Subject: Autosampler for our leased spectrometers

We lease ICP and atomic absorption spectrometers to water and soil laboratories, and we pay for every repair ourselves. We need a benchtop XYZ autosampler that moves one probe from tube to tube and also works as a fraction collector. We would take 500 a year.

It has to serve four of our racks, 246 x 104 x 64 mm, each with 21 places for 50 mL tubes (29 mm across, 114 mm long), and ten more such tubes with standards. It should leave no more than 1 mL in any tube. Probe and sample tube weigh 50 g. Between samples the probe is washed in fresh liquid at 30 mL/min or more. Leaving one tube, visiting the wash and entering the next should take at most 8 s of movement.

The bench gives us 600 x 600 mm, plugs included, under a shelf 750 mm up. One person carries the unit, so 12 kg at most. Supply is 24 V, 50 W.

The air carries nitric and hydrochloric acid fumes, and tubes drip. No metal may touch sample or wash liquid, and a tipped rack, about 1 litre, must stay inside the unit. Staff load racks while it runs, so we want no door; moving parts must satisfy IEC 61010-1.

We need two RS-232 ports, USB, and five inputs and five outputs. Some sites will add an IEEE-488 card later.

Our technicians must be able to change the probe, and whatever raises and lowers it, at the customer's bench without tools.

We are aiming at a build cost of 1,200 euros. You are a sheet-metal and machining shop, and we can put no more than 5,000 euros into tooling.

**Design reasoning**

**The field the probe must cover**

Four racks at a pitch of 108 mm put the outer tube centres 391 mm apart across the bench and 210 mm apart front to back. The standards fit in one row behind the racks, with the wash station at that row's left end. The probe then needs 400 mm across and 266 mm in depth. I give it 409 and 273.

The tip must go down to 27 mm above the bench and clear the wash mouth at 167 mm. A lift of 150 mm raises it to 177.

**Reaching over 94 tubes**

| Choice | Option | Outcome |
|---|---|---|
| Layout | Arm from a rear housing | Chosen: the front stays open for racks |
| | Bridge on two rails | Needs a second rail running true beside the racks, among the drips |
| | Jointed arm | Reaches 410 mm from the housing's middle; 0.2° of play in the shoulder's reducer moves the probe 1.4 mm there, with 1.3 mm free round it at the bottom of a tube |
| Lift drive | Motor at the rear, pushing a line in a sheath | Chosen: slider and probe weigh about 15 g |
| | Motor on the arm | Adds 280 g to a 50 g payload, above open tubes |
| Long-axis screw | 25.4 mm lead | Chosen: 370 mm/s at 874 rpm |
| | 5 mm lead | 83 mm/s at 1,000 rpm; two trips of 396 mm take 9.5 s |

**One shaft carries the arm**

The carriage runs on one 16 mm hardened shaft, in two ball bushes with centres 44 mm apart. The screw lies 127 mm lower, and its nut stops the carriage from rolling. A second shaft would add about 0.8 kg, more bushes and a parallelism to set, so the cost aim decides against it.

The price is a side load on the nut. A 30 N hand on the arm's tip puts 30 x 358 / 127 = 85 N across it. I estimate 2 to 3 mm of sag at the tip in mid-travel, still to be tested.

Wider bush spacing would cost stroke. The carriage is 87 mm long and already runs 10 mm into each end plate: 496 - 87 = 409 mm.

**The arm is also the screw's housing**

A 25 mm tube with a 19 mm bore holds a 10 mm screw, which is the shaft of its own motor. The screw's tip runs in the acetal end cap, so no metal bearing sits over the samples. A fin on the nut carrier stands in an 8.4 mm slot in the tube's top and drives the white block outside.

The block slides on two acetal rails with 0.12 mm of total play in height. Over its 26 mm length that is 0.26°, or 0.7 mm at the bottom of a tube.

**Force on each axis**

| Axis | Needs | Drive gives | Load path |
|---|---|---|---|
| X | 1.4 kg x 5 m/s² = 7 N, plus drag | 40 N; stalls at 2π x 0.37 x 0.65 / 0.0254 = 60 N | Stall at the tip: 60 x √(355² + 93²) / 44 = 500 N a bush, rated 774 |
| Y | about 1 N, plus drag | 13 N; 35 N peak | Motor bearings take 200 N |
| Z | 0.065 kg x (15 + 9.8) m/s² = 1.6 N, plus line drag | 3 N; 0.2 / 0.0325 = 6 N peak | Threaded sheath ends, to be pull-tested |

Moving masses are estimates. The lift rotor has a pitch diameter of 65 mm, so 150 mm of lift takes 264° and the line never overlaps itself.

**Fingers at the slot**

The arm passes through a slot of 466 x 30 mm in the cover. At the left end, arm and rails come within 3 mm of the sheet. At the right end, with the probe drawn back, the Y flag comes within 2 mm, and the drive can push with 60 N. So at each end a flag darkens the X home sensor over the last 24 mm of travel, and a transistor then cuts the motor to 0.12 A, or about 8 N. A broken sensor lead has the same effect. The controller creeps there at 25 mm/s. On a finger 12 mm wide, 8 N is 27 N/cm² at the 2.5 mm sheet edge and 44 N/cm² at the Y flag's 1.5 mm edge, against the 50 allowed. With 15 N it would be 50 and 83.

Home is the edge of the left flag, and homing runs at 25 mm/s throughout. If the sensor is dark at the start, the arm first creeps 30 mm to the left. If the sensor clears on the way, the arm stood at the right end and goes on to the left flag. If not, it stands at the left end and creeps right to the flag's edge. A sensor that never clears is reported as a fault.

The probe's 3 mm tip can press a hand. The lift's full 6 N and 0.6 N of weight would put about 100 N/cm² on the ring round its 0.8 mm bore. On the way down, the direction signal therefore switches a second transistor, which cuts the lift's motor to 0.27 A, or 2 N: 40 N/cm² with the weight.

The Y flag's tip, 8 x 1.5 mm, can press a finger against the face plate as the probe is drawn back. The drive's full 35 N would put about 290 N/cm² on it. On the way back, a third transistor therefore cuts the Y motor to 0.14 A, or 5 N: 42 N/cm².

**Washing the probe**

A two-channel pump feeds the station through a 2 mm hose and drains it through a 3 mm one. At 100 rpm on an 18 mm track the feed is π x 1² x 2π x 18 x 100 = 36 mL/min and the drain 80, so the overflow chamber stays empty. The station locks by a quarter turn and lifts out for cleaning.

**Materials and processes at 500 a year**

A mould or die for the housing would use up the tooling money. Folded sheet needs none. Aluminium is set by the mass limit: a steel cover alone would add about 2.4 kg.

| Pieces | Material | Process and what it asks |
|---|---|---|
| Base pan (3 mm), chassis, cover (2.5 mm) | aluminium 5052-H32 | Laser, fold, powder coat; bend radius equal to thickness, reliefs at corners |
| Brackets, flags, shield, flat plates | aluminium 5052-H32 | Laser, folded where needed; anodised or powder coated |
| End plates, carriage | aluminium 6061-T6 | Milled; the end plates hold the folded sheet square |
| Arm tube, post | aluminium 6061-T6 | Drawn stock, turned and milled; powder coated, hard anodised |
| Guide shaft | hardened shaft steel, chromed | Cut, ends tapped |
| Rails, blocks, slider, caps, rotor, shroud, rinse holder | acetal | Milled or turned; runs dry |
| Probe clamps, guide plate, thumbscrew bushes | PPSU | Turned or milled |
| Tray | PP | Vacuum formed over one tool; 4° draft |
| Standards rack | PP | Laser, hot bent, welded to the tray |
| Rinse station | PP | Turned and milled |
| Main board | FR4 | Etched and placed |

The main bought parts are the steppers, lead screws with nuts, ball bushes, 626 bearings, belt, pump, probe, sensors, connectors and desktop supply.

**Cables and hoses**

Two 3.5 mm cables reach the carriage through a chain of 38 mm bend radius, tied at both ends. They finish in one latching plug, so the chain's cables can be changed without touching motor or sensors. The ports sit in the rear wall, which also has a covered opening for the IEEE-488 card.

**Assembly and service**

1. Press nuts and standoffs into the chassis; fit board, ports and fixed motors.
2. Build carriage, arm, shaft, screw and left end plate as one group and lower it in.
3. Loop the belt on, fit the right end plate, tension the belt from below.
4. Connect the chain; fit shield, rotor, pump and cover.
5. Screw the housing to the base, slide in the tray, then fit the lift unit and probe.

Two knurled nuts release the probe. Five thumbscrews release the lift unit, which is block, post, slider and line: two at the block, two at the guide block and one on the line clamp.

**Check against the brief**

| Target | Verdict |
|---|---|
| 84 samples, 10 standards | Met; at least 4 mm of travel spare beyond the outermost tubes |
| Fraction collector | Met for reach: the probe can fill the same tubes. Nothing stops the flow between them; the buyer must say whether a valve on one of the outputs is needed |
| 1 mL left at most | Met; worst in the standards, tip 6 mm above the floor, about 0.5 mL |
| 50 g payload | To be tested: 1.6 N plus line drag needed, 3 N rated |
| 8 s cycle | Met by calculation: 4.5 s to the farthest tube short of the right flag, with creep at the wash, about 4.8 s with ramps, 6.4 s to the last standard, with creep at both ends |
| 30 mL/min wash | To be tested: 36 on paper, less what the rollers displace in the hose |
| 600 x 600 mm | Met: 520 x 501 with plugs, 584 deep with the wash bottle behind |
| 750 mm shelf | Met: about 750 mm of sheath, folded straight, peaks at (750 + 409 + 200) / 2 = 680 |
| 12 kg | Met: 10.5 kg |
| 24 V, 50 W | To be measured: drives and pump take an estimated 48 W at most, logic comes on top with about 3 W. That would be 51 W, so the controller stops the pump while the arm moves: 51 - 5 = 46 W. If it draws over 50 W, the axes must ramp more slowly |
| Acid fumes and drips | To be tested; strong acid attacks acetal, and the slots in cover and arm are open. Rails, block, nut carrier, Y flag, slider, caps and rinse holder must change to PVDF; if fumes corrode the drives, the housing needs a feed of clean air |
| No metal in the liquid | Met: PP, PTFE, carbon fibre and plastic hoses |
| 1 litre spill | Met for what lands in the tray, which holds about 2.5 L; missed if an outer rack tips outward. The tray's sides must rise beside the racks, clear of the wash hoses; how far is to be tested |
| IEC 61010-1 | To be measured: on paper 8 / 0.30 = 27 N/cm² at the slot's left end, 8 / 0.18 = 44 at its right end, 5 / 0.12 = 42 at the Y flag's tip and 2.64 / 0.066 = 40 under the probe, against the 50 allowed. The 65% of the X and Y screws is a guess, so the pressures at the slot and the flag's tip may differ. Whether the carriage still moves with 8 N, the Y block with 5 N and the lift's line with 2 N is to be tested too |
| Ports | Met: two DE-9 for RS-232, one USB type B, one DA-15 for the five inputs and five outputs |
| Later card | Missed: the opening is there, but the main board stands 5.5 mm behind most of it and would have to move. That must happen now, with room for its plugs to be worked out |
| Service without tools | Missed in part: probe and lift unit come off by hand, but the lift's rotor needs a hex key and its motor a screwdriver. Both must come off together, with the shroud and home sensor round them, on a plate with thumbscrews and an outside plug, which adds cost |
| Few repairs | Not shown: nuts, rails, pump hoses and chain cables need an endurance run |
| 1,200 euros | Not costed; served by one guide shaft, steppers without encoders and folded sheet |
| 5,000 euros tooling | Not costed; the tray's forming tool is the main item, besides jigs and a bending form. Both this and the build cost need quotes before release |

Still open: the lift has no brake, so after a power cut the controller must raise it before the arm moves. The only power switch is on the rear wall; the supply's lead needs a second one within reach. Lost steps are corrected only by homing, so the controller must check the home sensors at every wash.

The model that follows doesn't have five of these changes yet: the tray's higher sides, the main board's move, the plate for the lift's rotor and motor, the PVDF pieces and the second switch. All five hold up its release.

design.py (build123d, millimetres) builds the pieces and their assembly, and ends with product, the parts list, where each made piece names the folder of its shop programs. Its other words: bodies: what moves as one, the first standing still; joins: how the copies of a body hold; joints: a tree, each at 0 in the pose drawn; after: joints that move first; holds_by: the pair that keeps a setting, or hand, or load; stops: copies that meet at the end of a range; couples: gears, screws, belts and cables; cables: drawn only; order: each copy with the way it comes from, and how far; show: about six seconds of the product at work; beside: lies by the product; slings: cloth or cord fast to two bodies; yearly: how many are made in a year; spec: the ratings, loads, sizes and flows of such a product; turn: leaves its place by turning; drives: what moves each axis; tools: tool points with their payload; unit: two parts of one bought reducer or screw. Part 1 of 4:

FILE: design.py
"""Four-rack XYZ autosampler. The arm points along +x, the housing lies along y, z is up from the bench."""
import math

from build123d import *


X, Y, Z = Vector(1, 0, 0), Vector(0, 1, 0), Vector(0, 0, 1)
ABOVE = (Align.CENTER, Align.CENTER, Align.MIN)
BELOW = (Align.CENTER, Align.CENTER, Align.MAX)
SIDES = (-1, 1)

# ISO metric threads and their fasteners
PITCH = {2.5: 0.45, 3: 0.5, 4: 0.7, 5: 0.8, 6: 1}
CLEAR = {2.5: 2.9, 3: 3.4, 4: 4.5, 5: 5.5}
CLINCH = {3: (4.2, 6.3, 1.5), 4: (5.4, 7.9, 2), 5: (6.4, 8.7, 2)}  # hole, body, height
THREAD_DEEP = {2.5: 6, 3: 8, 4: 10, 5: 10}
LEAD_IN, EDGE_BREAK = 0.5, 0.3  # the open cut edges of cover, chassis and base pan are broken after folding, and drawn square

ARM_Y, ARM_Z = -171, 188
ARM_LEFT, X_TRAVEL = -214, 409
PROBE_X, PROBE_BACK, Y_TRAVEL = 121, 28, 273
Z_UP, Z_TRAVEL, Z_OVERRUN = 147, 150, 2  # at home the slider stands the overrun under the cap
LEAD = 25.4  # both lead screws

# Housing
WIDTH, DEPTH, HEIGHT, FLOOR = 520, 114, 187, 56
COVER_T, CHASSIS_T = 2.5, 2.5  # 30 N under the slot bends the cover 2 inward, half of its gap to the face plate
RELIEF, SHEET_CORNER, WIDE_HOLE = 0.5, 2, 5  # the wide hole lets an M4 screw take up the scatter of the bends
CLOSE_SLOT = 4.2  # the two left screws locate the cover, and so the rinse station, on the plate that carries the home flag
SLOT_L, SLOT_H = 466, 30
CHASSIS_W, FRONT_LIP, TOP_LIP, INNER_W = 514, 22, 18, 472
WALL = -DEPTH + CHASSIS_T
DECK = FLOOR + CHASSIS_T
CEILING = FLOOR + HEIGHT - COVER_T
PLATE_Y, PLATE_T = 238, 18  # end plates' inner face and thickness
RECESS_DEEP, RECESS_X, RECESS_Z, RECESS_R = 10, (-78, -39), (70, 120), 8.5  # carriage and chain run into them
RECESS_Y = PLATE_Y + RECESS_DEEP
PLATE_SCREW_Z, FLOOR_SCREW = (72, 170, 225), (-20, 249)  # their milled edges pull rear wall and floor square
EDGE_SCREW_Y, COVER_SCREW_Z, COVER_SCREW_X = 243, 68, -104
SHIELD_X, SHIELD_Z, SHIELD_LIPS, SHIELD_T = -84, (146, 239), (6.5, 11), 1  # it lifts out behind the Y motor
SHIELD_POSTS = [(y, z) for y in (-222, 60, 222) for z in (164, 208)]  # a driver passes under the guide shaft

# Base, tray and standards rack
BASE_Y, BASE_W, BASE_BACK, BASE_FRONT, BASE_T = 12, 460, -101, 325, 3
FOOT_H, FOOT_SEAT = 15, 4.2
BASE_SIDE, BASE_LIP, BASE_STEP, BASE_LEDGE = 24, 14.5, -23, 28
FEET = [(x, s * y) for x, y in ((-80, 164), (303, 208)) for s in SIDES]
BASE_SCREWS = [(x, s * 212) for x in (-84, -33) for s in SIDES]  # their nuts stand clear of the chain's track
KEY_HOLE, DRIVER_HOLE = 11, 8
POWDER_COAT = 0.07
PAN = FOOT_H + BASE_T + POWDER_COAT
TRAY_BACK, TRAY_FRONT, TRAY_T, TRAY_H, TRAY_FLOOR = -8, 325, 2, 24, 6
TRAY_RIM, TRAY_DRAFT, TRAY_CORNER = 6, 4, 6
TRAY_STOPS, TRAY_STOP_H = [(-6, s * 150) for s in SIDES], 14  # they keep the tray against the front lip
THINNED = 0.85  # share of the wall that forming leaves in the channels
RACK_X, RACK_PITCH = 191, 108
RACK_Y = [(k - 1.5) * RACK_PITCH for k in range(4)]
CHANNEL_W, CHANNEL_L, PANEL_W, PANEL_DEEP = 18, 204, 78, 1
STANDARDS_L, STANDARDS_X, STANDARDS_TOP, STANDARDS_T = 436, (12, 66), 74, 2
STANDARD_X, STANDARD_Y, STANDARD_PITCH, TUBE_HOLE = 38, -144, 39.5, 30.5
STANDARD_SPOTS = [(STANDARD_X, STANDARD_Y - BASE_Y + k * STANDARD_PITCH) for k in range(10)]
DIMPLE = 11  # seats the cone of a standard
STANDARDS_NOTCH, STANDARDS_SEAT = (45, -168), PAN + TRAY_FLOOR - PANEL_DEEP
BARB_WAY, BARB_WAY_W = 60, 20  # the rinse station's inlet barb and its hose lift out through here
TRAY_TILT = 3  # with its front raised so far, the tray draws out over the pan's lip

# X drive
DRIVE_X, SCREW_Z, SHAFT_X, SHAFT_Z = -22, 95, -25, 222
SHAFT_D, SHAFT_SEAT, SHAFT_SINK = 16, 4, 11.2  # h6; the countersink takes ISO 10642 M5
BUSH_D, BUSH_L, BUSH_RELIEF = 28, 37, 20  # linear ball bush LM16UU
BUSH_GAP, SPACER_PLAY = 7, 0.2  # a stall against the arm's tip puts 500 N on each bush, against 774 rated
BUSH_PITCH = BUSH_L + BUSH_GAP
CIRCLIP_T, CIRCLIP_GROOVE, CIRCLIP_IN = 1.2, (29.4, 1.3), 3.5  # DIN 472 28 x 1.2: the groove's diameter and width, and how deep its far side lies
BUSH_SEAT = CIRCLIP_IN + BUSH_PITCH + BUSH_L
BEARING, BEARING_RELIEF = (6, 19, 6), 15  # 626
BEARING_PROUD, BEARING_FLOAT = 0.2, 1.5  # the left outer ring stands proud of its seat and is clamped; the right one floats
RETAINER, RETAINER_T, RETAINER_SCREWS, RETAINER_THREAD = (26, 40), 2.5, (-15, 15), 9
FIXED_Y = BEARING_PROUD - PLATE_Y
BEARING_SPACER, LOCK_THREAD = (6.2, 9, 5), (FIXED_Y - 18, FIXED_Y - 9)  # a lock nut M5 clamps the left inner ring through the spacer
X_SCREW_D, X_NUT_D, X_NUT_SEAT, X_NUT_FLANGE, X_NUT_SCREWS = 16, 22, 22.2, 5, 36
BELT_PITCH, BELT_TEETH, BELT_W, PULLEY_TEETH, PULLEY_Y = 2, 79, 6, 30, 219
BELT_SPAN = (BELT_TEETH - PULLEY_TEETH) * BELT_PITCH / 2
MOTOR_X, MOTOR_Y = DRIVE_X - BELT_SPAN, 214
BRACKET_W, BRACKET_FOOT = 62, 36
BRACKET_SCREWS = [(s * 15, -22) for s in SIDES]
MOTOR_SLIDE = (-2, 5)  # back to tension the belt; forward until 155.2 of its 158 pass over a pulley's flange
NEMA17 = dict(side=42.3, length=40, holes=31, hole=3, pilot=22, boss=2, shaft=5, reach=24, front=8, rear=9, corner=4.5)
NEMA23 = dict(side=56.4, length=56, holes=47.14, hole=5.1, pilot=38.1, boss=1.6, shaft=8, reach=21, front=5, rear=14, corner=4)

# Carriage: y and z from the arm's axis
CARRIAGE_X, CARRIAGE_T = -8, 28
HEAD_Y, HEAD_Z, LEG_Y, LEG_END = (-24, 43), (-25, 51), (-8, 20), -118
BARREL_Y, BARREL_T, BARREL_STEP = (-34, 53), 34, 22  # it holds the ball bushes, and stands out at the back over the Y motor
SOCKET_DEEP, NOTCH_Y, NOTCH_Z, NOTCH_DEEP, INSIDE_R = 20, 24, 17, 13, 5.5
Y_MOTOR_SCREWS = [(s * NEMA17["holes"] / 2, s * NEMA17["holes"] / 2) for s in SIDES]
MOTOR_GRIP, MOTOR_SEAT_D, HEAD_ROOM = 4, NEMA17["pilot"] + 0.1, 6.5
FACE_T, FACE_H = 1.5, 50
FACE_SCREWS = [(s * 16, -s * 19) for s in SIDES]
ARM_SET_X = (-5.5, -14.5)
SENSOR_TAB, SENSOR_TAB_T, SENSOR_GAP = 11, 2.5, 5
X_SENSOR_Y, X_SENSOR_Z, X_SENSOR_ROOM = -4, -40, (-56, -32)
FLAG_Y, LAMP, LAMP_HOLE, LAMP_L = 32, (30, 10), 6.4, 8.5
SENSOR_SPOTS = [(X_SENSOR_Y, X_SENSOR_Z), (FLAG_Y, 0)]
# The X flags keep the sensor dark wherever the arm, or the Y flag beside it, is within 26 of the slot's end, and that holds the drive to 8 N
X_FLAG_X, X_FLAG_T, X_FLAG_W, X_FLAG_REACH, X_FLAG_FOOT, X_FLAG_SCREWS = -11.5, 1, 10, 54, 22, (-9, -17)
RIGHT_FLAG_REACH = 81  # dark over the last 24 of travel, as at the left
CREEP_FROM, CREEP_SPEED = X_FLAG_REACH - RECESS_Y - X_SENSOR_Y, 25

# Cable chain
CHAIN_X, CHAIN_W, CHAIN_H, CHAIN_R, CHAIN_LINKS = -49, 16, 12, 38, 22
CHAIN_FIXED, CHAIN_MOVING, CHAIN_END_L, CHAIN_END_T, CHAIN_SCREWS = 9, 12, 19, 4, (7.5, 15)
CHAIN_CABLE_D, CABLE_SQUEEZE = 3.5, 0.4  # under the floor's strap, and under the tie at each end of the chain
TONGUE_W, TONGUE_NECK, TONGUE_L, TONGUE_LIFT, CABLE_TIE = 7.4, 3, 5, 1.2, (2.5, 1)
SHELF_T, SHELF_Z = 1.5, DECK + 2 * CHAIN_R - ARM_Z
SHELF_SCREWS = [(y, -13) for y in (0, 12)]
PANEL_Y, PANEL_L, PANEL_BACK, PANEL_RISE = 45.5, 13, 27, 34  # the bracket's upper flange holds the carriage's socket
CONNECTOR, CONNECTOR_PLAY, SOCKET_SPAN, PLUG_L = (15.8, 6.8), 0.3, (-8, 9), 7  # 2 x 5 ways at a pitch of 3

# Arm
ARM_D, ARM_BORE, ARM_END = 25, 19, 318
ARM_ROOT = CARRIAGE_X - SOCKET_DEEP
ARM_SEAT_D, SOCKET_D, ARM_FLAT = 24.76, 24.8, 11.9
ARM_FLAT_SPAN = (CARRIAGE_X + ARM_SET_X[1] - 3, CARRIAGE_X + ARM_SET_X[0] + 3)
ARM_SLOT_W, ARM_SLOT_BREAK = 8.4, 0.4
ARM_SLOT_WALL = math.sqrt(ARM_D ** 2 - ARM_SLOT_W ** 2) / 2 - ARM_SLOT_BREAK  # above this height the slot's lips are chamfered
KEYSEAT, DOVETAIL_W, DOVETAIL_ANGLE, DOVETAIL_PLAY = 11, 7.5, 60, 0.04  # the rails' seats: axis to floor, width there, flank, play a side
RAIL_H, RAIL_OUT, RAIL_GAP = 6, 16, 0.6  # the gap takes the rail's growth over 20 K
RAIL_LEAD, RAIL_NOSE = 1, 3  # the ends taper by the one over the other, and find the Y block's grooves
RAIL_START = CARRIAGE_X + FACE_T  # the rails lie between face plate and cap
RAIL_L = ARM_END - RAIL_START - RAIL_GAP
CAP_T, CAP_ROUND, CAP_SPIGOT, CAP_SEAT_D, CAP_PLAY, CAP_BEARING = 15, 3, 8, 19.4, 0.04, (6.1, 14)
CAP_GROOVE, CAP_SCREW_BACK = (16.8, 3), 3.5
Y_SCREW_D, JOURNAL_D, JOURNAL_L, JOURNAL_FLOAT = 10, 6, 14, 2
SCREW_MOTOR = NEMA17 | dict(shaft=Y_SCREW_D)  # the Y screw is this motor's shaft, in its two clamped bearings
CARRIER_D, CARRIER_L, CARRIER_BORE, FIN_W, FIN_IN, FIN_ROOT, FIN_TOP = 18.5, 36, 10.6, 8, 0.5, 7.5, 12
Y_NUT_D, Y_NUT_L, Y_NUT_FLAT = 14, 12, 6

# Y block: from the arm's axis
BLOCK_L, BLOCK_Y, BLOCK_Z, BLOCK_BORE, BLOCK_ROUND = 26, (-19, 33), (-7, 17), 25.6, 1
RAIL_PLAY, RAIL_SIDE_PLAY = 0.06, 0.15  # a side: on a rail's height, and across the tube with both rails
Y_NUT_X = CARRIER_L - (BLOCK_L + Y_NUT_L) / 2
THUMB_X, THUMB_BUSH_D, THUMB_PLAY, THUMB_BORE, THUMB_FLANGE = 6, 6, 0.06, 4.1, (7.5, 2)
POST_Y, POST_D, POST_FLAT, POST_SEAT, POST_L = 21, 10, 4.4, 12, 213
POST_PLAY = 0.04
PROBE_OFF, PROBE_D, PROBE_L, PROBE_TIP, PROBE_HOLE, GUIDE_HOLE = 14, 3, 262, 30, 3.1, 3.2
ARM_SLOT_START = PROBE_BACK - PROBE_OFF - BLOCK_L / 2 + FIN_IN  # the slot's end is the rear stop of the nut carrier's fin
GROOVE_W, GROOVE_DEEP = 7, 3
GUIDE_T, GUIDE_TOP, GUIDE_X, GUIDE_Y = 3, -5, (-7, 19), (17, 27)
GUIDE_SCREWS = [(-3, 22), (4.5, 22)]
FLAG_T, FLAG_SLIT, FLAG_W, FLAG_OUT, FLAG_IN, FLAG_SCREW = 1.5, 1.6, 8, 18, 14, (-7, 30)

# Slider and cap: from the post's axis
SLIDER_Z, SLIDER_H, SLIDER_D, SLIDER_OFF, NOSE_W = 215, 32, 19, -1, 9
SLIDER_BORE, SLIDER_WINDOW = 10.1, (8, 25)
LINE_X, LINE_D, LINE_HOLE, LINE_DEEP, SHEATH_D = -8, 1.6, 1.8, 13.5, 3.2
SHEATH_THREAD, SHEATH_CORE = (IN / 8, IN / 44), 2.6  # No. 5-44 UNF holds the sheath both ways, with 24 N against the drive's 6
SHEATH_COLLAR, SHEATH_DEEP, SHEATH_TAP, SHEATH_DRILL = 3, 10, 11, 12  # the plain mouth keeps the arch's bending off the thread
CRIMP_Z, CRIMP_H, CRIMP_FLOOR = 21, 4.5, -6.6
CLAMP_Z, CLAMP_SLOT, CLAMP_FLOOR = (9.5, 22.5), 2, 10.5
EYE_D, EYE_T, EYE_BACK, EYE_NECK, EYE_TIP = 5.5, 1.8, -3.4, 5, 11
NUT_D, NUT_L, NUT_RECESS, CLAMP_CHAMFER = 8, 6.5, (6, 2), 0.4
POST_CAP_D, POST_CAP_H, POST_CAP_OFF, POST_CAP_BORE, POST_CAP_SEAT = 18, 13, -2, 9.9, 10

# Z drive on the rear wall
SHEATH_Y, LINE_PLANE, ROTOR_Z, ROTOR_PD = 6, -125, 105, 65
ROTOR_Y = SHEATH_Y + ROTOR_PD / 2
ROTOR_BACK, ROTOR_D, ROTOR_T, HUB_D, HUB_H, ROTOR_GROOVE = -118, 67, 12, 18, 7, 2
CLAMP_W, CLAMP_IN, CLAMP_CORNER, CLAMP_SCREW_R, CLAMP_ANGLE = 12, 18, 3.5, 24, -55
GRIP_R, GRIP_GROOVE, RAMP_R = 30, (1.8, 1.3), 24  # the line leaves the pitch circle on a ramp, and runs straight under the clamp
RAMP_ANGLE = math.degrees(math.acos((GRIP_R - RAMP_R) / (ROTOR_PD / 2 - RAMP_R)))
PIN_R, STOP_PIN, STOP_PIN_ANGLE, STOP_GAP = 28, (3, 14), 135, 8.7
VANE_T, VANE_W, VANE_ANGLE, VANE_LEAD = 1.8, 10, -48, 8  # at home its middle is the lead short of the beam, which it covers from there to the stop
MM_PER_DEGREE = math.pi * ROTOR_PD / 360
RAISED = CLAMP_ANGLE - Z_UP / MM_PER_DEGREE
LOWERED = RAISED + Z_TRAVEL / MM_PER_DEGREE
STOP_ANGLES = (RAISED - Z_OVERRUN / MM_PER_DEGREE + STOP_PIN_ANGLE - STOP_GAP, LOWERED + STOP_PIN_ANGLE + STOP_GAP)
Z_SENSOR_ANGLE, Z_SPACER = RAISED + VANE_ANGLE - VANE_LEAD, 10
SHROUD_W, SHROUD_SPAN, SHROUD_T, SHROUD_BORE = 90, (-43, 70), 16, 67.6
CHUTE_X, CHUTE_W, CHUTE_DEEP, Z_SENSOR_THREAD = ROTOR_PD / 2 - 0.3, 3, 6, 9
SHROUD_SCREWS = [(-36, -33), (36, -33), (-36, 40), (22, 40)]
GUIDE_BLOCK_Z, GUIDE_BLOCK, GUIDE_RIB, GUIDE_THUMBS = 188, (38, 24, 6), (10, 16), 12

# Pump, ports and board on the rear wall
PUMP_Y, PUMP_Z, PUMP_PLATE_T, PUMP_TRACK = -203, 101, 6, 18
PUMP_SCREWS = [(s * 27, z) for s in SIDES for z in (-28, 47)]
PUMP_CHANNELS, PUMP_HOSE_D, PUMP_ARCH = (17, 25), 5, (9.5, 37)
PUMP_BORES, PUMP_WALL = (2, 3), 1  # feed 36 mL/min; the drain draws 80, so that the overflow chamber stays empty
PUMP_ENDS, PUMP_BARBS, HOSE_BARB, BARB_L, UNION_COLLAR = (43, 21), (2.4, 3.2), 3.2, 7, (5.5, 2)  # suction and pressure end of its tubes, and their unions
TIE_SPAN, TIE_Z = 18, 18
PORT_Y, SWITCH_Z, AUX_Z, USB_Z, POWER_Z, COM_Z = 120, 208, 178, 152, 127, (99, 78)
DE9, DA15, USB_B = (17.8, 9.3, 25), (26.1, 9.3, 33.3), (12, 11, 26)  # the shell's outside width and height, screw spacing
CUT_OUT = {DE9: (20.5, 11.4), DA15: (28.8, 11.4), USB_B: (13, 12)}  # D-subs to IEC 60807-3, mounted from behind
SHELL_T, SHELL_H, JACK_POST_H = 0.45, 6, 3.5
OPTION_Y, OPTION_Z, OPTION_PLATE, OPTION_T, OPTION_WINDOW = -155, 196, (140, 62), 1.5, (110, 40)  # for the IEEE-488 card
OPTION_SCREWS = [(a * 63, b * 24) for a in SIDES for b in SIDES]
PORTS = [(COM_Z[0], DE9), (COM_Z[1], DE9), (AUX_Z, DA15), (USB_Z, USB_B)]
GROMMET = (-28, 98)
STRAP, EARTH = (-90, -15), (-88, -40)
BOARD_Y, BOARD_Z, BOARD_L, BOARD_H, BOARD_T, BOARD_POST = -100, 190, 180, 84, 1.6, 8
BOARD_HOLES = [(-85, -37), (-85, 37), (0, -37), (0, 37), (72, -37), (72, 37)]
HEADER_PITCH, HEADER_INSET = 2.5, 9.2  # JST XH, side entry
# Place and ways. Only the three motors, which have one pin-out, take each other's plugs; the pump's and the supply's leads are too short to swap
LOWER_HEADERS = {"pump": (-74, 2), "carriage": (-57, 7), "y motor": (-38, 4), "z motor": (-14, 4), "z home": (14, 3), "x motor": (36, 4), "power": (58, 2)}
SIDE_HEADERS = {"serial": (-28, 6), "usb": (-8, 5), "aux": (18, 12)}
HEADER_NAMES = {ways: f"{word}-way header" for ways, word in ((2, "Two"), (3, "Three"), (4, "Four"), (5, "Five"), (6, "Six"), (7, "Seven"), (12, "Twelve"))}

# Rinse station
RINSE_X, RINSE_Y, RINSE_TOP, RINSE_SEAT, RINSE_FOOT = 30, -188, 167, 124, 56
CUP_D, STEM_D, STEM_PLAY, WELL_D = 27, 14, 0.2, 7
CHAMBER_D, CHAMBER_DEEP, WEIR_D, WEIR_DROP = 22.4, 22, 10, 6
DRAIN_R, DRAIN_D, OUTLET_BORE = 6.6, 3, (5.2, 8.8)
OUTLET_Z, OUTLET_THREAD, OUTLET_DEEP, INLET_THREAD, INLET_DEEP = 140, (6, 0.75), 7.5, (8, 1), 10
HOLDER_W, HOLDER_FRONT, HOLDER_SPINE, HOLDER_Z, HOLDER_SCREW_Z = 21, 35, 15, (46, 162), (86, 112)
HOLDER_PLATE_W, HOLDER_PLATE_Z, HOLDER_PLATE_T, HOLDER_THREAD = 44, (74, 122), 2.5, 13
DOWEL, DOWEL_Y, DOWEL_Z, DOWEL_DRILL = (3, 12), 6, (81, 117), (2.8, 9)  # ISO 2338; they locate the holder on the cover
DOWEL_SEAT, DOWEL_HOLE, DOWEL_SLOT = 2.93, 3.03, (4, 3.2)  # pressed into the holder; a reamed hole and a slot in the cover
DOWEL_DEEP = DOWEL[1] - COVER_T - HOLDER_PLATE_T
DETENT_Z, DETENT_D, STEM_LEAD = 99, 2.8, (1, 2)  # a ball plunger drops into a 90 degree dimple of the stem, whose tip is its ramp
PLUNGER_D, PLUNGER_L, PLUNGER_BALL, PLUNGER_STROKE, PLUNGER_BACK = 6, 15, 3.5, 0.9, 0.1
CHEEK_BACK, CHEEK_END = -6, RINSE_FOOT - RINSE_SEAT - 2.5

# Racks, tubes and bottle
RACK_L, RACK_W, RACK_H, ROW_PITCH, COLUMN_PITCH = 246, 104, 64, 35, 33.5
RACK_FOOT = TRAY_FLOOR - THINNED * TRAY_T
TUBE_D, TUBE_L, TUBE_Z = 29, 114, PAN + 7
CAPPED = [(0, -1, row) for row in range(-3, 3)] + [(1, 1, row) for row in range(4)]  # rack, column, row
OPEN = [(1, 0, row) for row in range(-3, 1)] + [(1, 1, -3), (1, 1, -2), (0, 0, -2)]
BOTTLE, BOTTLE_D, BOTTLE_H = (-208, -55), 85, 212
SUPPLY = (-214, 190)


def at(point, z=Z, x=None):
    """The place at point whose z axis, and x axis if given, point these ways."""
    return Location(Plane(Vector(point), x_dir=x, z_dir=z))


def polar(r, angle):
    return r * math.cos(math.radians(angle)), r * math.sin(math.radians(angle))


def patch(u, v, radius=0, mode=Mode.ADD):
    """A rectangle in the open sketch, from u[0] to u[1] and v[0] to v[1]."""
    with Locations((sum(u) / 2, sum(v) / 2)):
        if radius:
            RectangleRounded(abs(u[1] - u[0]), abs(v[1] - v[0]), radius, mode=mode)
        else:
            Rectangle(abs(u[1] - u[0]), abs(v[1] - v[0]), mode=mode)


def slab(x, y, z, mode=Mode.ADD):
    """A box in the open part, between three pairs of coordinates."""
    with Locations((sum(x) / 2, sum(y) / 2, sum(z) / 2)):
        Box(abs(x[1] - x[0]), abs(y[1] - y[0]), abs(z[1] - z[0]), mode=mode)


def rod(d, z0, z1, mode=Mode.ADD):
    """A cylinder in the open part, along z."""
    with Locations((0, 0, (z0 + z1) / 2)):
        Cylinder(d / 2, abs(z1 - z0), mode=mode)


def drill(places, d, depth, lead_in=0):
    """Holes in the open part, from each place down its -z."""
    with Locations(*places):
        Cylinder(d / 2, depth, align=BELOW, mode=Mode.SUBTRACT)
        if lead_in:
            Cone(d / 2, d / 2 + lead_in, lead_in, align=BELOW, mode=Mode.SUBTRACT)


def tap(places, m, depth=None):
    """Blind threads; the core hole goes three pitches further."""
    depth = depth or THREAD_DEEP[m]
    drill(places, m, depth)
    drill(places, m - PITCH[m], depth + 3 * PITCH[m])


def folded(points, t, radius=None):
    """Section of a sheet of thickness t, folded square along these points of its middle line."""
    radius = radius or t
    points = [Vector(*p) for p in points]
    ways = [(b - a).normalized() for a, b in zip(points, points[1:])]
    lefts = [Z.cross(w) * (t / 2) for w in ways]
    shifts = [lefts[0], *(a + b for a, b in zip(lefts, lefts[1:])), lefts[-1]]
    with BuildSketch() as section:
        Polygon(*[p - s for p, s in zip(points, shifts)], *[p + s for p, s in zip(points, shifts)][::-1], align=None)
        for p, s, a, b in zip(points[1:], shifts[1:], ways, ways[1:]):
            inward = s * a.cross(b).Z
            fillet(section.vertices().sort_by_distance(p + inward)[0], radius)
            fillet(section.vertices().sort_by_distance(p - inward)[0], radius + t)
    return section.sketch


def revolved(*points):
    """A solid of revolution about z from (radius, z) points."""
    with BuildPart() as solid:
        with BuildSketch(Plane.XZ):
            Polygon(*points, align=None)
        revolve(axis=Axis.Z)
    return solid.part


# ---------------------------------------------------------------- base

def make_base_pan():
    """Origin: underside, on the centre line below the cover's front."""
    t, half, high = BASE_T, BASE_W / 2, FLOOR - FOOT_H
    side, zone = half - t / 2, 2 * t + RELIEF
    with BuildPart() as pan:
        with BuildSketch(Plane.YZ.offset(BASE_BACK + zone)):
            add(folded([(BASE_LEDGE - half, high - t / 2), (-side, high - t / 2), (-side, t / 2), (side, t / 2), (side, high - t / 2), (half - BASE_LEDGE, high - t / 2)], t))
        extrude(amount=BASE_FRONT - BASE_BACK - 2 * zone)
        for s in SIDES:  # the sides close the corners
            slab((BASE_BACK, BASE_FRONT), (s * half, s * (half - t)), (zone, high - zone))
        with BuildSketch(Plane.XZ):  # they step down under the housing, near its front
            patch((BASE_STEP, 2 * BASE_FRONT), (BASE_SIDE, 2 * high), radius=t)
        extrude(amount=half, both=True, mode=Mode.SUBTRACT)
        fillet(pan.edges().filter_by(Axis.Y).group_by(Axis.X)[-1].group_by(Axis.Z)[-1], SHEET_CORNER)
        with BuildSketch(Plane.XZ):
            add(folded([(BASE_BACK + t / 2, high - RELIEF), (BASE_BACK + t / 2, t / 2), (BASE_FRONT - t / 2, t / 2), (BASE_FRONT - t / 2, BASE_LIP)], t))
        extrude(amount=half - zone, both=True)
        for x, top in (((BASE_BACK, BASE_BACK + t), high - zone), ((BASE_FRONT - t, BASE_FRONT), BASE_LIP)):
            slab(x, (t + RELIEF - half, half - t - RELIEF), (zone, top))
        drill([(x, y, t) for x, y in FEET], CLINCH[4][0], t)
        drill([(x, y, high) for x, y in BASE_SCREWS], 6.5, t)  # play to centre the probe over the racks
        drill([(x, y, t) for x, y in BASE_SCREWS], KEY_HOLE, t)  # way in for screw and key
        drill([(MOTOR_X + x, MOTOR_Y + y - BASE_Y, t) for x, y in BRACKET_SCREWS], DRIVER_HOLE, t)  # to tension the belt
        drill([(x, y, t) for x, y in TRAY_STOPS], CLINCH[3][0], t)
    return pan.part


def tray_form(skin):
    """The room in the tray, grown by skin: 0 gives the forming tool, the wall thickness the outside."""
    middle, length = (TRAY_BACK + TRAY_FRONT) / 2, TRAY_FRONT - TRAY_BACK
    floor = TRAY_FLOOR - skin
    edge = 2 * RACK_PITCH - CHANNEL_W / 2
    channels = [(RACK_X, k * RACK_PITCH, CHANNEL_L, CHANNEL_W) for k in (-1, 0, 1)] + [(RACK_X, s * (edge + 5), CHANNEL_L, 10) for s in SIDES]
    channels += [(x, y, DIMPLE, DIMPLE) for x, y in STANDARD_SPOTS]
    panels = [(RACK_X, y, CHANNEL_L, PANEL_W) for y in RACK_Y]
    panels.append((sum(STANDARDS_X) / 2, 0, STANDARDS_X[1] - STANDARDS_X[0] + 1.2, STANDARDS_L + 3.6))  # locates the standards rack
    with BuildPart() as form:
        with BuildSketch(Plane.XY.offset(TRAY_H)):
            with Locations((middle, 0)):
                RectangleRounded(length - 2 * (TRAY_RIM - skin), BASE_W - 2 * (TRAY_RIM - skin), TRAY_CORNER + skin)
        extrude(amount=floor - TRAY_H, taper=TRAY_DRAFT)
        fillet(form.edges().group_by(Axis.Z)[0], 2.5 + skin)
        for places, deep, drawn in ((channels, RACK_FOOT - (1 - THINNED) * skin, THINNED * skin), (panels, PANEL_DEEP, THINNED * skin / 2)):
            with BuildSketch(Plane.XY.offset(floor)):
                for x, y, long, wide in places:
                    with Locations((x, y)):
                        RectangleRounded(long + 2 * drawn, wide + 2 * drawn, 3 + drawn)
            extrude(amount=-deep, taper=2 * TRAY_DRAFT)
            if skin:
                fillet(form.edges().filter_by_position(Axis.Z, floor - deep - 0.01, floor - deep + 0.01), min(skin, deep))
    return form.part


def make_tray():
    """Origin: on the pan's floor, below the cover's front. The racks' runners stand in its channels."""
    with BuildPart() as tray:
        with BuildSketch(Plane.XY.offset(TRAY_H)):
            patch((TRAY_BACK, TRAY_FRONT), (-BASE_W / 2, BASE_W / 2), radius=TRAY_CORNER)
        extrude(amount=-TRAY_T)
        add(tray_form(TRAY_T))
        add(tray_form(0), mode=Mode.SUBTRACT)
    return tray.part


def make_standards_rack():
    """Origin: on its seat in the tray, below the cover's front. A channel with open ends."""
    t, (back, front), top = STANDARDS_T, STANDARDS_X, STANDARDS_TOP - STANDARDS_SEAT
    with BuildPart() as rack:
        with BuildSketch(Plane.XZ):
            add(folded([(back + t / 2, 0), (back + t / 2, top - t / 2), (front - t / 2, top - t / 2), (front - t / 2, 0)], t))
        extrude(amount=STANDARDS_L / 2, both=True)
        with BuildSketch():  # room for the rinse station
            patch((0, STANDARDS_NOTCH[0]), (-STANDARDS_L, STANDARDS_NOTCH[1] - BASE_Y), radius=6)
            patch((0, BARB_WAY), [RINSE_Y - BASE_Y + s * BARB_WAY_W / 2 for s in SIDES], radius=6)
        extrude(amount=top, mode=Mode.SUBTRACT)
        drill([(x, y, top) for x, y in STANDARD_SPOTS], TUBE_HOLE, t)  # 50 mL conical tubes
    return rack.part


# ---------------------------------------------------------------- housing

def rotor_spot(u, v):
    """y and z of a point that lies u to the right of the rotor's axis and v above it, seen from behind."""
    return ROTOR_Y - u, ROTOR_Z + v


STOP_SPOTS = [rotor_spot(*polar(PIN_R, a)) for a in STOP_ANGLES]
SHROUD_SPOTS = [rotor_spot(*p) for p in SHROUD_SCREWS]
GUIDE_SPOTS = [(SHEATH_Y + s * GUIDE_THUMBS, GUIDE_BLOCK_Z) for s in SIDES]
PUMP_SPOTS = [(PUMP_Y - u, PUMP_Z + v) for u, v in PUMP_SCREWS]
OPTION_SPOTS = [(OPTION_Y + u, OPTION_Z + v) for u, v in OPTION_SCREWS]
WALL_NUTS = STOP_SPOTS + SHROUD_SPOTS + GUIDE_SPOTS + PUMP_SPOTS + OPTION_SPOTS
DECK_NUTS = [*[(CHAIN_X, CHAIN_FIXED + y) for y in CHAIN_SCREWS], STRAP, EARTH]
FLOOR_SPOTS = [(FLOOR_SCREW[0], s * FLOOR_SCREW[1]) for s in SIDES]
Z_MOTOR_SPOTS = [rotor_spot(*p) for p in Y_MOTOR_SCREWS]
BOARD_SPOTS = [(BOARD_Y + u, BOARD_Z + v) for u, v in BOARD_HOLES]
PORT_SPOTS = [(PORT_Y + s * size[2] / 2, z) for z, size in PORTS for s in SIDES]


def make_chassis():
    """Origin: underside, below the middle of the cover's front. Rear wall, floor and two lips."""
    t, top = CHASSIS_T, CEILING - RELIEF - FLOOR
    back, front, zone = -DEPTH + t / 2, -COVER_T - RELIEF - t / 2, 2 * t + RELIEF
    with BuildPart() as chassis:
        with BuildSketch(Plane.XZ):
            add(folded([(TOP_LIP - DEPTH, top - t / 2), (back, top - t / 2), (back, t / 2), (front, t / 2), (front, FRONT_LIP)], t))
        extrude(amount=CHASSIS_W / 2, both=True)
        for s in SIDES:  # both lips lie between the end plates
            slab((-DEPTH, 0), (s * INNER_W / 2, s * WIDTH), (top - zone, top), Mode.SUBTRACT)
            slab((front + t / 2 - zone, 0), (s * INNER_W / 2, s * WIDTH), (0, FRONT_LIP), Mode.SUBTRACT)
        with BuildSketch(Plane((-DEPTH, 0, -FLOOR), x_dir=Y, z_dir=X)):  # rear wall
            with Locations(*WALL_NUTS, *BOARD_SPOTS, *SHIELD_POSTS):
                Circle(CLINCH[3][0] / 2)
            with Locations(*Z_MOTOR_SPOTS, *PORT_SPOTS[-2:]):
                Circle(3.2 / 2)
            with Locations(*[(s * EDGE_SCREW_Y, z) for s in SIDES for z in PLATE_SCREW_Z]):
                Circle(WIDE_HOLE / 2)
            for spot, d in (((ROTOR_Y, ROTOR_Z), NEMA17["pilot"] + 0.2), ((PUMP_Y, PUMP_Z), 33), (GROMMET, 6), ((PORT_Y, POWER_Z), 12.2)):
                with Locations(spot):
                    Circle(d / 2)
            for z, size in PORTS:  # D-sub DE-9 and DA-15, USB type B
                with Locations((PORT_Y, z)):
                    RectangleRounded(*CUT_OUT[size], 1.5)
                    if size is not USB_B:  # the jack posts' holes open into the cut-out
                        SlotCenterToCenter(size[2], 3.2)
            with Locations((OPTION_Y, OPTION_Z)):
                RectangleRounded(*OPTION_WINDOW, 4)
            with Locations((PORT_Y, SWITCH_Z)):
                Rectangle(13, 19.4)
        extrude(amount=t, mode=Mode.SUBTRACT)
        with BuildSketch():  # floor
            with Locations(*[(x, BASE_Y + y) for x, y in BASE_SCREWS]):
                Circle(CLINCH[5][0] / 2)
            with Locations(*[(MOTOR_X + x + sum(MOTOR_SLIDE) / 2, MOTOR_Y + y) for x, y in BRACKET_SCREWS]):
                SlotCenterToCenter(MOTOR_SLIDE[1] - MOTOR_SLIDE[0], CLEAR[4])
            with Locations(*FLOOR_SPOTS):
                Circle(WIDE_HOLE / 2)
            with Locations(*DECK_NUTS):
                Circle(CLINCH[3][0] / 2)
        extrude(amount=t, mode=Mode.SUBTRACT)
    return chassis.part


def make_cover():
    """Origin: middle of the front's lower edge. Front and sides fold down from the top and meet in an open seam."""
    t, half = COVER_T, WIDTH / 2
    zone, top = 2 * t + RELIEF, HEIGHT - t / 2
    with BuildPart() as cover:
        with BuildSketch(Plane.YZ.offset(-DEPTH)):
            add(folded([(t / 2 - half, 0), (t / 2 - half, top), (half - t / 2, top), (half - t / 2, 0)], t))
        extrude(amount=DEPTH - zone)
        with BuildSketch(Plane.XZ):
            add(folded([(-DEPTH, top), (-t / 2, top), (-t / 2, 0)], t))
        extrude(amount=half - zone, both=True)
        slab((-t, 0), (t + RELIEF - half, half - t - RELIEF), (0, HEIGHT - zone))
        for s in SIDES:
            slab((-zone, 0), (s * half, s * (half - t)), (0, HEIGHT - zone))
        fillet(cover.edges().filter_by(Axis.Y).group_by(Axis.X)[0].group_by(Axis.Z)[0], SHEET_CORNER)
        with BuildSketch(Plane((0, 0, -FLOOR), x_dir=Y, z_dir=X)):
            with Locations((0, ARM_Z)):
                SlotOverall(SLOT_L, SLOT_H)
            with Locations((EDGE_SCREW_Y, COVER_SCREW_Z), *[(RINSE_Y, z) for z in HOLDER_SCREW_Z]):
                Circle(WIDE_HOLE / 2)
            with Locations((-EDGE_SCREW_Y, COVER_SCREW_Z)):
                SlotOverall(WIDE_HOLE, CLOSE_SLOT, rotation=90)
            with Locations((RINSE_Y + DOWEL_Y, DOWEL_Z[0])):
                SlotOverall(*DOWEL_SLOT, rotation=90)
        extrude(amount=-t, mode=Mode.SUBTRACT)
        with BuildSketch(Plane.XY.offset(HEIGHT)):
            with Locations((COVER_SCREW_X, EDGE_SCREW_Y)):
                Circle(WIDE_HOLE / 2)
            with Locations((COVER_SCREW_X, -EDGE_SCREW_Y)):
                SlotOverall(WIDE_HOLE, CLOSE_SLOT)
        extrude(amount=-t, mode=Mode.SUBTRACT)
        drill([at((0, RINSE_Y + DOWEL_Y, DOWEL_Z[1] - FLOOR), X)], DOWEL_HOLE, t)
    return cover.part


def make_option_plate():
    """Origin: its middle, on the rear wall. It blanks off the opening for the interface card."""
    with BuildPart() as plate:
        with BuildSketch():
            RectangleRounded(*OPTION_PLATE, 5)
        extrude(amount=OPTION_T)
        drill([(u, v, OPTION_T) for u, v in OPTION_SCREWS], CLEAR[3], OPTION_T)
    return plate.part


def make_splash_shield():
    """Origin: middle of the lower edge, in the plane of its back"""
    t, high = SHIELD_T, SHIELD_Z[1] - SHIELD_Z[0]
    with BuildPart() as shield:
        with BuildSketch(Plane.XZ):
            add(folded([(SHIELD_LIPS[0], t / 2), (t / 2, t / 2), (t / 2, high - t / 2), (-SHIELD_LIPS[1], high - t / 2)], t))
        extrude(amount=INNER_W / 2, both=True)
        drill([at((t, y, z - SHIELD_Z[0]), X) for y, z in SHIELD_POSTS], CLEAR[3], t)
    return shield.part


def bearing_seat(side):
    """Its depth: the left bearing is the fixed one."""
    return BEARING[2] + (-BEARING_PROUD if side < 0 else BEARING_FLOAT)


def end_plate(side):
    """Origin: the lead screw's axis on the inner face"""
    back, front, bottom, top = WALL - DRIVE_X, -COVER_T - DRIVE_X, DECK - SCREW_Z, CEILING - SCREW_Z
    row, floor, inward = side * (EDGE_SCREW_Y - PLATE_Y), side * RECESS_DEEP, Y * -side
    shaft = Vector(SHAFT_X - DRIVE_X, 0, SHAFT_Z - SCREW_Z)
    with BuildPart() as plate:
        slab((back, front), (0, side * PLATE_T), (bottom, top))
        fillet(plate.edges().filter_by(Axis.Y), 3)
        with BuildSketch(Plane((-DRIVE_X, 0, -SCREW_Z), x_dir=X, z_dir=-Y)):
            patch(RECESS_X, (RECESS_Z[0], 2 * CEILING), radius=RECESS_R)
            patch((RECESS_X[0], DEPTH), (RECESS_Z[1], 2 * CEILING))
        extrude(amount=-floor, mode=Mode.SUBTRACT)
        drill([at((0, 0, 0), inward)], BEARING[1], bearing_seat(side), LEAD_IN)  # H7 for bearing 626
        drill([at((0, 0, 0), inward)], BEARING_RELIEF, PLATE_T)
        drill([at(shaft + Y * floor, inward)], SHAFT_D, SHAFT_SEAT, LEAD_IN)
        drill([at(shaft - inward * PLATE_T, -inward)], CLEAR[5], PLATE_T, (SHAFT_SINK - CLEAR[5]) / 2)
        tap([at((back, row, z - SCREW_Z), -X) for z in PLATE_SCREW_Z], 4)
        tap([at((front, row, COVER_SCREW_Z - SCREW_Z), X), at((COVER_SCREW_X - DRIVE_X, row, top))], 4)
        tap([at((FLOOR_SCREW[0] - DRIVE_X, side * (FLOOR_SCREW[1] - PLATE_Y), bottom), -Z)], 4)
        drill([at((X_FLAG_X - DRIVE_X, 0, ARM_Z + X_SENSOR_Z + z - SCREW_Z), inward) for z in X_FLAG_SCREWS], 3, PLATE_T)  # M3
        if side < 0:
            tap([at((0, 0, z), inward) for z in RETAINER_SCREWS], 3, RETAINER_THREAD)
    return plate.part


def make_left_end_plate():
    return end_plate(-1)


def make_right_end_plate():
    return end_plate(1)


# ---------------------------------------------------------------- X axis

def make_guide_shaft():
    """Linear shafting, hardened, ground and hard-chromed as sold. Origin: its middle"""
    half = RECESS_Y + SHAFT_SEAT
    with BuildPart() as shaft:
        rod(SHAFT_D, -half, half)
        chamfer(shaft.edges().filter_by(GeomType.CIRCLE), LEAD_IN)
        tap([at((0, 0, s * half), Z * s) for s in SIDES], 5)
    return shaft.part


def make_bearing_retainer():
    """Origin: the lead screw's axis, on the outer ring that it clamps"""
    with BuildPart() as retainer:
        with BuildSketch():
            RectangleRounded(*RETAINER, 8)
        extrude(amount=RETAINER_T)
        drill([(0, 0, RETAINER_T)], BEARING_RELIEF, RETAINER_T)
        drill([(0, v, RETAINER_T) for v in RETAINER_SCREWS], CLEAR[3], RETAINER_T)
    return retainer.part


def make_motor_bracket():
    """Origin: the motor's axis on its seat"""
    t, foot = CHASSIS_T, DECK - SCREW_Z
    with BuildPart() as bracket:
        with BuildSketch(Plane.YZ):
            add(folded([(t / 2, BRACKET_W / 2), (t / 2, foot + t / 2), (-BRACKET_FOOT, foot + t / 2)], t))
        extrude(amount=BRACKET_W / 2, both=True)
        with BuildSketch(Plane.XZ):  # NEMA 23 face
            Circle(NEMA23["pilot"] / 2 + 0.1)
            with GridLocations(NEMA23["holes"], NEMA23["holes"], 2, 2):
                Circle(CLEAR[4] / 2)
        extrude(amount=-t, mode=Mode.SUBTRACT)
        drill([(x, y, foot + t) for x, y in BRACKET_SCREWS], CLINCH[4][0], t)
    return bracket.part


def x_flag(reach):
    """Origin: on the end plate, in the blade's middle plane"""
    t = X_FLAG_T
    with BuildPart() as flag:
        with BuildSketch(Plane.YZ):
            add(folded([(reach, 0), (t / 2, 0), (t / 2, -X_FLAG_FOOT)], t))
        extrude(amount=X_FLAG_W / 2, both=True)
        drill([at((0, t, z), Y) for z in X_FLAG_SCREWS], CLEAR[3], t)
    return flag.part


def make_x_flag():
    return x_flag(X_FLAG_REACH)


def make_right_x_flag():
    return x_flag(RIGHT_FLAG_REACH)


def make_carriage():
    """Origin: the arm's axis on the front face"""
    t, middle = CARRIAGE_T, DRIVE_X - CARRIAGE_X
    shaft, screw = SHAFT_Z - ARM_Z, SCREW_Z - ARM_Z
    with BuildPart() as carriage:
        with BuildSketch(Plane.YZ) as outline:
            patch(HEAD_Y, HEAD_Z, radius=3)
            patch(BARREL_Y, (NOTCH_Z, HEAD_Z[1]), radius=3)
            patch(LEG_Y, (LEG_END, 0), radius=3)
            corners = [(y, HEAD_Z[0], 0) for y in LEG_Y] + [(y, NOTCH_Z, 0) for y in HEAD_Y]
            fillet([outline.vertices().sort_by_distance(corner)[0] for corner in corners], INSIDE_R)
        extrude(amount=-BARREL_T)
        slab((-BARREL_T, -t), BARREL_Y, (LEG_END, BARREL_STEP), Mode.SUBTRACT)
        with BuildSketch(Plane.YZ):  # room for the Y home switch and the lamp, and for the X home switch and its flag
            patch((NOTCH_Y, 2 * HEAD_Y[1]), (2 * HEAD_Z[0], NOTCH_Z), radius=INSIDE_R)
            patch(LEG_Y, X_SENSOR_ROOM)
        extrude(amount=-NOTCH_DEEP, mode=Mode.SUBTRACT)
        drill([at((0, 0, 0), X)], SOCKET_D, SOCKET_DEEP, LEAD_IN)
        drill([at((-t, 0, 0), -X)], MOTOR_SEAT_D, t, LEAD_IN)  # NEMA 17 face
        drill([at((0, y, z), X) for y, z in Y_MOTOR_SCREWS], HEAD_ROOM, t - MOTOR_GRIP)
        drill([at((0, y, z), X) for y, z in Y_MOTOR_SCREWS], CLEAR[3], t)
        tap([at((0, y, z), X) for y, z in FACE_SCREWS] + [at((-NOTCH_DEEP, y, z - SENSOR_TAB), X) for y, z in SENSOR_SPOTS], 3)
        tap([at((-t, y, SHELF_Z + z), -X) for y, z in SHELF_SCREWS], 3)
        mouth = at((SHAFT_X - CARRIAGE_X, BARREL_Y[1], shaft), Y, X)
        drill([mouth], BUSH_RELIEF, BARREL_Y[1] - BARREL_Y[0])
        drill([mouth], BUSH_D, BUSH_SEAT, LEAD_IN)  # H7 for two linear ball bushes LM16UU
        drill([mouth * Pos(0, 0, CIRCLIP_GROOVE[1] - CIRCLIP_IN)], *CIRCLIP_GROOVE)
        drill([at((middle, LEG_Y[0], screw), -Y)], X_NUT_SEAT, LEG_Y[1] - LEG_Y[0], LEAD_IN)
        tap([at((middle, LEG_Y[0], screw + s * X_NUT_SCREWS / 2), -Y) for s in SIDES], 4)
        drill([at((x, HEAD_Y[0], 0), -Y) for x in ARM_SET_X], 5, -HEAD_Y[0])  # M5
    return carriage.part


def make_bush_spacer():
    """Origin: on one of the two ball bushes that it keeps apart"""
    with BuildPart() as spacer:
        rod(BUSH_D - SPACER_PLAY, 0, BUSH_GAP)
        chamfer(spacer.edges().filter_by(GeomType.CIRCLE), LEAD_IN)
        rod(BUSH_RELIEF, 0, BUSH_GAP, Mode.SUBTRACT)
    return spacer.part


def groove(outside, size, z):
    """A turned groove in the open part; size: its floor's diameter and its width."""
    floor, wide = size
    rod(outside + 1, z - wide / 2, z + wide / 2, Mode.SUBTRACT)
    rod(floor, z - wide / 2, z + wide / 2)


def make_face_plate():
    """Origin: the arm's axis on its back. It fills the cover's slot round the arm."""
    with BuildPart() as plate:
        with BuildSketch():
            patch((HEAD_Y[0] + 1, HEAD_Y[1] - 1), (-FACE_H / 2, FACE_H / 2), radius=2)
            Circle(ARM_D / 2 + 0.5, mode=Mode.SUBTRACT)
            with Locations(*FACE_SCREWS, *Y_MOTOR_SCREWS):  # a key reaches the Y motor's screws through the second pair
                Circle(CLEAR[3] / 2, mode=Mode.SUBTRACT)
            with Locations(LAMP):
                Circle(LAMP_HOLE / 2, mode=Mode.SUBTRACT)
            with Locations((FLAG_Y, 0)):
                SlotOverall(FLAG_W + 2, FLAG_T + 1.2, mode=Mode.SUBTRACT)
        extrude(amount=FACE_T)
    return plate.part

def make_chain_bracket():
    """Origin: on the carriage's back, level with the shelf's top, below the arm's axis"""
    t, back = SHELF_T, CARRIAGE_X - CARRIAGE_T
    left, split, upright, panel = LEG_Y[0] + 2, PANEL_Y - PANEL_L / 2, -PANEL_BACK - t / 2, PANEL_RISE + t / 2
    reach, zone = t + RELIEF - PANEL_BACK, 2 * t + RELIEF
    with BuildPart() as bracket:
        with BuildSketch(Plane.XZ.offset(-left)):  # shelf for the chain's end
            add(folded([(reach, -t / 2), (-t / 2, -t / 2), (-t / 2, -19)], t))
        extrude(amount=left - split)
        slab((reach, 0), (left, CHAIN_MOVING + 1), (-zone, 0), Mode.SUBTRACT)  # the chain's bend passes here
        with BuildSketch(Plane.XZ.offset(-split)):  # it folds up and over to hold the socket
            add(folded([(-zone, -t / 2), (upright, -t / 2), (upright, panel), (-t, panel)], t))
        extrude(amount=-PANEL_L)
        with Locations((CHAIN_X - back, PANEL_Y, panel)):
            Box(*[side + CONNECTOR_PLAY for side in CONNECTOR], t, mode=Mode.SUBTRACT)
        drill([at((0, y, z), X) for y, z in SHELF_SCREWS], CLEAR[3], t)
        drill([(CHAIN_X - back, CHAIN_MOVING + y, 0) for y in CHAIN_SCREWS], CLINCH[3][0], t)
    return bracket.part


# ---------------------------------------------------------------- Y axis

def dovetail_rise(play):
    """How far above the floor of its seat a rail's foot runs out."""
    return ((DOVETAIL_W - RAIL_H) / 2 - play) * math.tan(math.radians(DOVETAIL_ANGLE))


def rail_section(play):
    with BuildSketch() as section:
        Trapezoid(DOVETAIL_W - 2 * play, dovetail_rise(play), DOVETAIL_ANGLE, align=(Align.CENTER, Align.MIN))
        patch((-RAIL_H / 2, RAIL_H / 2), (0, RAIL_OUT - KEYSEAT))
    return section.sketch


def make_arm_tube():
    """Origin: its axis in the plane of the cover's front."""
    with BuildPart() as tube:
        with Locations(at((0, 0, 0), X, -Z)):
            rod(ARM_SEAT_D, ARM_ROOT, CARRIAGE_X + 1)
            rod(ARM_D, CARRIAGE_X + 1, ARM_END)
        chamfer(tube.edges().group_by(Axis.X)[0], LEAD_IN)
        drill([at((ARM_END, 0, 0), X, -Z)], ARM_BORE, ARM_END - ARM_ROOT)
        drill([at((ARM_END, 0, 0), X, -Z)], CAP_SEAT_D, CAP_SPIGOT + 1, LEAD_IN)
        with BuildSketch(Plane.XY.offset(ARM_SLOT_WALL)) as slot:  # the root stays a closed ring; nut carrier and rails go in from the tip
            SlotCenterPoint((ARM_END, 0), (ARM_SLOT_START + ARM_SLOT_W / 2, 0), ARM_SLOT_W)
        extrude(amount=-ARM_SLOT_WALL, mode=Mode.SUBTRACT)
        extrude(slot.sketch, amount=ARM_D - ARM_SLOT_WALL, taper=-45, mode=Mode.SUBTRACT)
        with BuildSketch(Plane.YZ.offset(RAIL_START)):
            with Locations(*[Location((s * KEYSEAT, 0), -90 * s) for s in SIDES]):
                add(rail_section(0))
        extrude(amount=ARM_END - RAIL_START, mode=Mode.SUBTRACT)
        with Locations(*[at((RAIL_START, s * KEYSEAT, 0), Y * s, X) for s in SIDES]):  # run-out of the seats
            Cone(DOVETAIL_W / 2, DOVETAIL_W / 2 - 1, math.tan(math.radians(DOVETAIL_ANGLE)), align=ABOVE, mode=Mode.SUBTRACT)
        slab(ARM_FLAT_SPAN, (-ARM_D, -ARM_FLAT), (-ARM_D, ARM_D), Mode.SUBTRACT)  # flat for the set screws
        drill([at((ARM_END - CAP_SCREW_BACK, 0, -ARM_D / 2), -Z)], 2.5, ARM_D / 2)  # M2.5
    return tube.part


RAIL_FOOT = DOVETAIL_W / 2 - DOVETAIL_PLAY
RAIL_END = [(RAIL_L / 2 - RAIL_NOSE, -RAIL_FOOT), (RAIL_L / 2, RAIL_LEAD - RAIL_H / 2), (RAIL_L / 2, RAIL_H / 2 - RAIL_LEAD), (RAIL_L / 2 - RAIL_NOSE, RAIL_FOOT)]
RAIL_PLAN = [(s * x, s * y) for s in SIDES for x, y in RAIL_END]


def make_arm_rail():
    """Origin: middle of the face that lies on the floor of the dovetail."""
    with BuildPart() as rail:
        with BuildSketch(Plane.YZ):
            add(rail_section(DOVETAIL_PLAY))
        extrude(amount=RAIL_L / 2, both=True)
        chamfer(rail.edges().filter_by(Axis.Y).group_by(Axis.Z)[-1], RAIL_LEAD)
        with BuildSketch():
            Polygon(*RAIL_PLAN, align=None)
        extrude(amount=RAIL_OUT, mode=Mode.INTERSECT)
    return rail.part


def make_arm_cap():
    """Origin: its shoulder. Its bore is the bearing of the Y screw's tip."""
    with BuildPart() as cap:
        rod(ARM_D, 0, CAP_T)
        fillet(cap.edges().group_by(Axis.Z)[-1], CAP_ROUND)
        rod(CAP_SEAT_D - CAP_PLAY, -CAP_SPIGOT, 0)
        chamfer(cap.edges().group_by(Axis.Z)[0], LEAD_IN)
        groove(CAP_SEAT_D, CAP_GROOVE, -CAP_SCREW_BACK)
        drill([at((0, 0, -CAP_SPIGOT), -Z)], *CAP_BEARING, LEAD_IN)
    return cap.part


def make_nut_carrier():
    """Origin: the arm's axis under the middle of the Y block. Its fin stands in the arm's slot."""
    back = -BLOCK_L / 2
    with BuildPart() as carrier:
        with BuildSketch(Plane.YZ.offset(back)):
            Circle(CARRIER_D / 2)
            patch((-CARRIER_D, CARRIER_D), (FIN_ROOT, CARRIER_D), mode=Mode.SUBTRACT)
        extrude(amount=CARRIER_L)
        with BuildSketch(Plane.XY.offset(FIN_ROOT)):
            with Locations((back + CARRIER_L / 2, 0)):
                SlotOverall(CARRIER_L - 2 * FIN_IN, FIN_W)
        extrude(amount=FIN_TOP - FIN_ROOT)
        drill([at((back + CARRIER_L, 0, 0), X)], CARRIER_BORE, CARRIER_L)
        drill([at((back + CARRIER_L, 0, 0), X)], Y_NUT_D, Y_NUT_L, EDGE_BREAK)
        drill([(s * THUMB_X, 0, FIN_TOP) for s in SIDES], 4, FIN_TOP)  # M4; the 5 mm that engage outlast the PVDF screw
        drill([(Y_NUT_X, 0, FIN_TOP)], 2.5, FIN_TOP)  # M2.5
    return carrier.part


def make_y_block():
    """Origin: the arm's axis under its middle. A saddle that slides on the two rails."""
    ends, top = (-BLOCK_L / 2, BLOCK_L / 2), BLOCK_Z[1]
    wide, high = RAIL_OUT + RAIL_SIDE_PLAY, RAIL_H / 2 + RAIL_PLAY
    with BuildPart() as block:
        slab(ends, BLOCK_Y, BLOCK_Z)
        fillet(block.edges().filter_by(Axis.X), BLOCK_ROUND)
        chamfer(block.faces().filter_by(Axis.X).edges(), LEAD_IN)
        drill([at((ends[1], 0, 0), X, -Z)], BLOCK_BORE, BLOCK_L)
        slab(ends, (-BLOCK_BORE / 2, BLOCK_BORE / 2), (BLOCK_Z[0], 0), Mode.SUBTRACT)
        slab(ends, (-wide, wide), (-high, high), Mode.SUBTRACT)
        slab((ends[1] - GROOVE_DEEP, ends[1]), (POST_Y - GROOVE_W / 2, POST_Y + GROOVE_W / 2), BLOCK_Z, Mode.SUBTRACT)  # the probe passes here
        slab(ends, (GUIDE_Y[0], BLOCK_Y[1]), (BLOCK_Z[0], GUIDE_TOP), Mode.SUBTRACT)  # step that locates the guide plate
        slab(ends, (FLAG_Y - FLAG_W / 2, BLOCK_Y[1]), (FLAG_T / 2 - FLAG_SLIT, FLAG_T / 2), Mode.SUBTRACT)  # the flag slides here to trim home
        drill([(s * THUMB_X, 0, top) for s in SIDES], THUMB_BUSH_D, top)
        drill([(0, POST_Y, top)], POST_D, POST_SEAT, EDGE_BREAK)
        drill([at((ends[0], POST_Y, top - POST_SEAT / 2), -X)], 3, BLOCK_L / 2)  # M3
        tap([at((x, y, GUIDE_TOP), -Z) for x, y in GUIDE_SCREWS], 2.5)
        tap([at((*FLAG_SCREW, GUIDE_TOP), -Z)], 2.5, -GUIDE_TOP)
    return block.part


def make_thumbscrew_bush():
    """Origin: under its flange. The thumbscrew clamps it on the nut carrier's fin."""
    length = BLOCK_Z[1] - FIN_TOP
    with BuildPart() as bush:
        rod(THUMB_BUSH_D - THUMB_PLAY, -length, 0)
        rod(THUMB_FLANGE[0], 0, THUMB_FLANGE[1])
        chamfer(bush.edges().group_by(Axis.Z)[0], EDGE_BREAK)
        rod(THUMB_BORE, -length, THUMB_FLANGE[1], Mode.SUBTRACT)
    return bush.part


def make_y_flag():
    """Origin: underside, at the block's back."""
    with BuildPart() as flag:
        with BuildSketch():
            patch((-FLAG_OUT, FLAG_IN), (-FLAG_W / 2, FLAG_W / 2), radius=1)
        extrude(amount=FLAG_T)
    return flag.part


def make_guide_plate():
    """Origin: on its top, under the Y block's origin."""
    with BuildPart() as plate:
        with BuildSketch():
            patch(GUIDE_X, GUIDE_Y, radius=3)
        extrude(amount=-GUIDE_T)
        drill([(PROBE_OFF, POST_Y, 0)], GUIDE_HOLE, GUIDE_T, LEAD_IN)
        drill([(x, y, 0) for x, y in GUIDE_SCREWS], CLEAR[2.5], GUIDE_T)
    return plate.part


# ---------------------------------------------------------------- Z axis

def make_z_post():
    """Origin: its foot. The flat faces the drive line and takes the set screw; the top end is knurled for the cap."""
    with BuildPart() as post:
        rod(POST_D - POST_PLAY, 0, POST_L)
        chamfer(post.edges().filter_by(GeomType.CIRCLE), LEAD_IN)
        slab((-POST_D, -POST_FLAT), (-POST_D, POST_D), (0, POST_L), Mode.SUBTRACT)
    return post.part


def sheath_seat(mouth, through):
    """The seat in the open part into which the sheath is screwed, and the line's way beyond it"""
    for d, depth in ((SHEATH_D, SHEATH_COLLAR), (SHEATH_THREAD[0], SHEATH_TAP), (SHEATH_CORE, SHEATH_DRILL), (LINE_HOLE, through)):
        drill([mouth], d, depth)
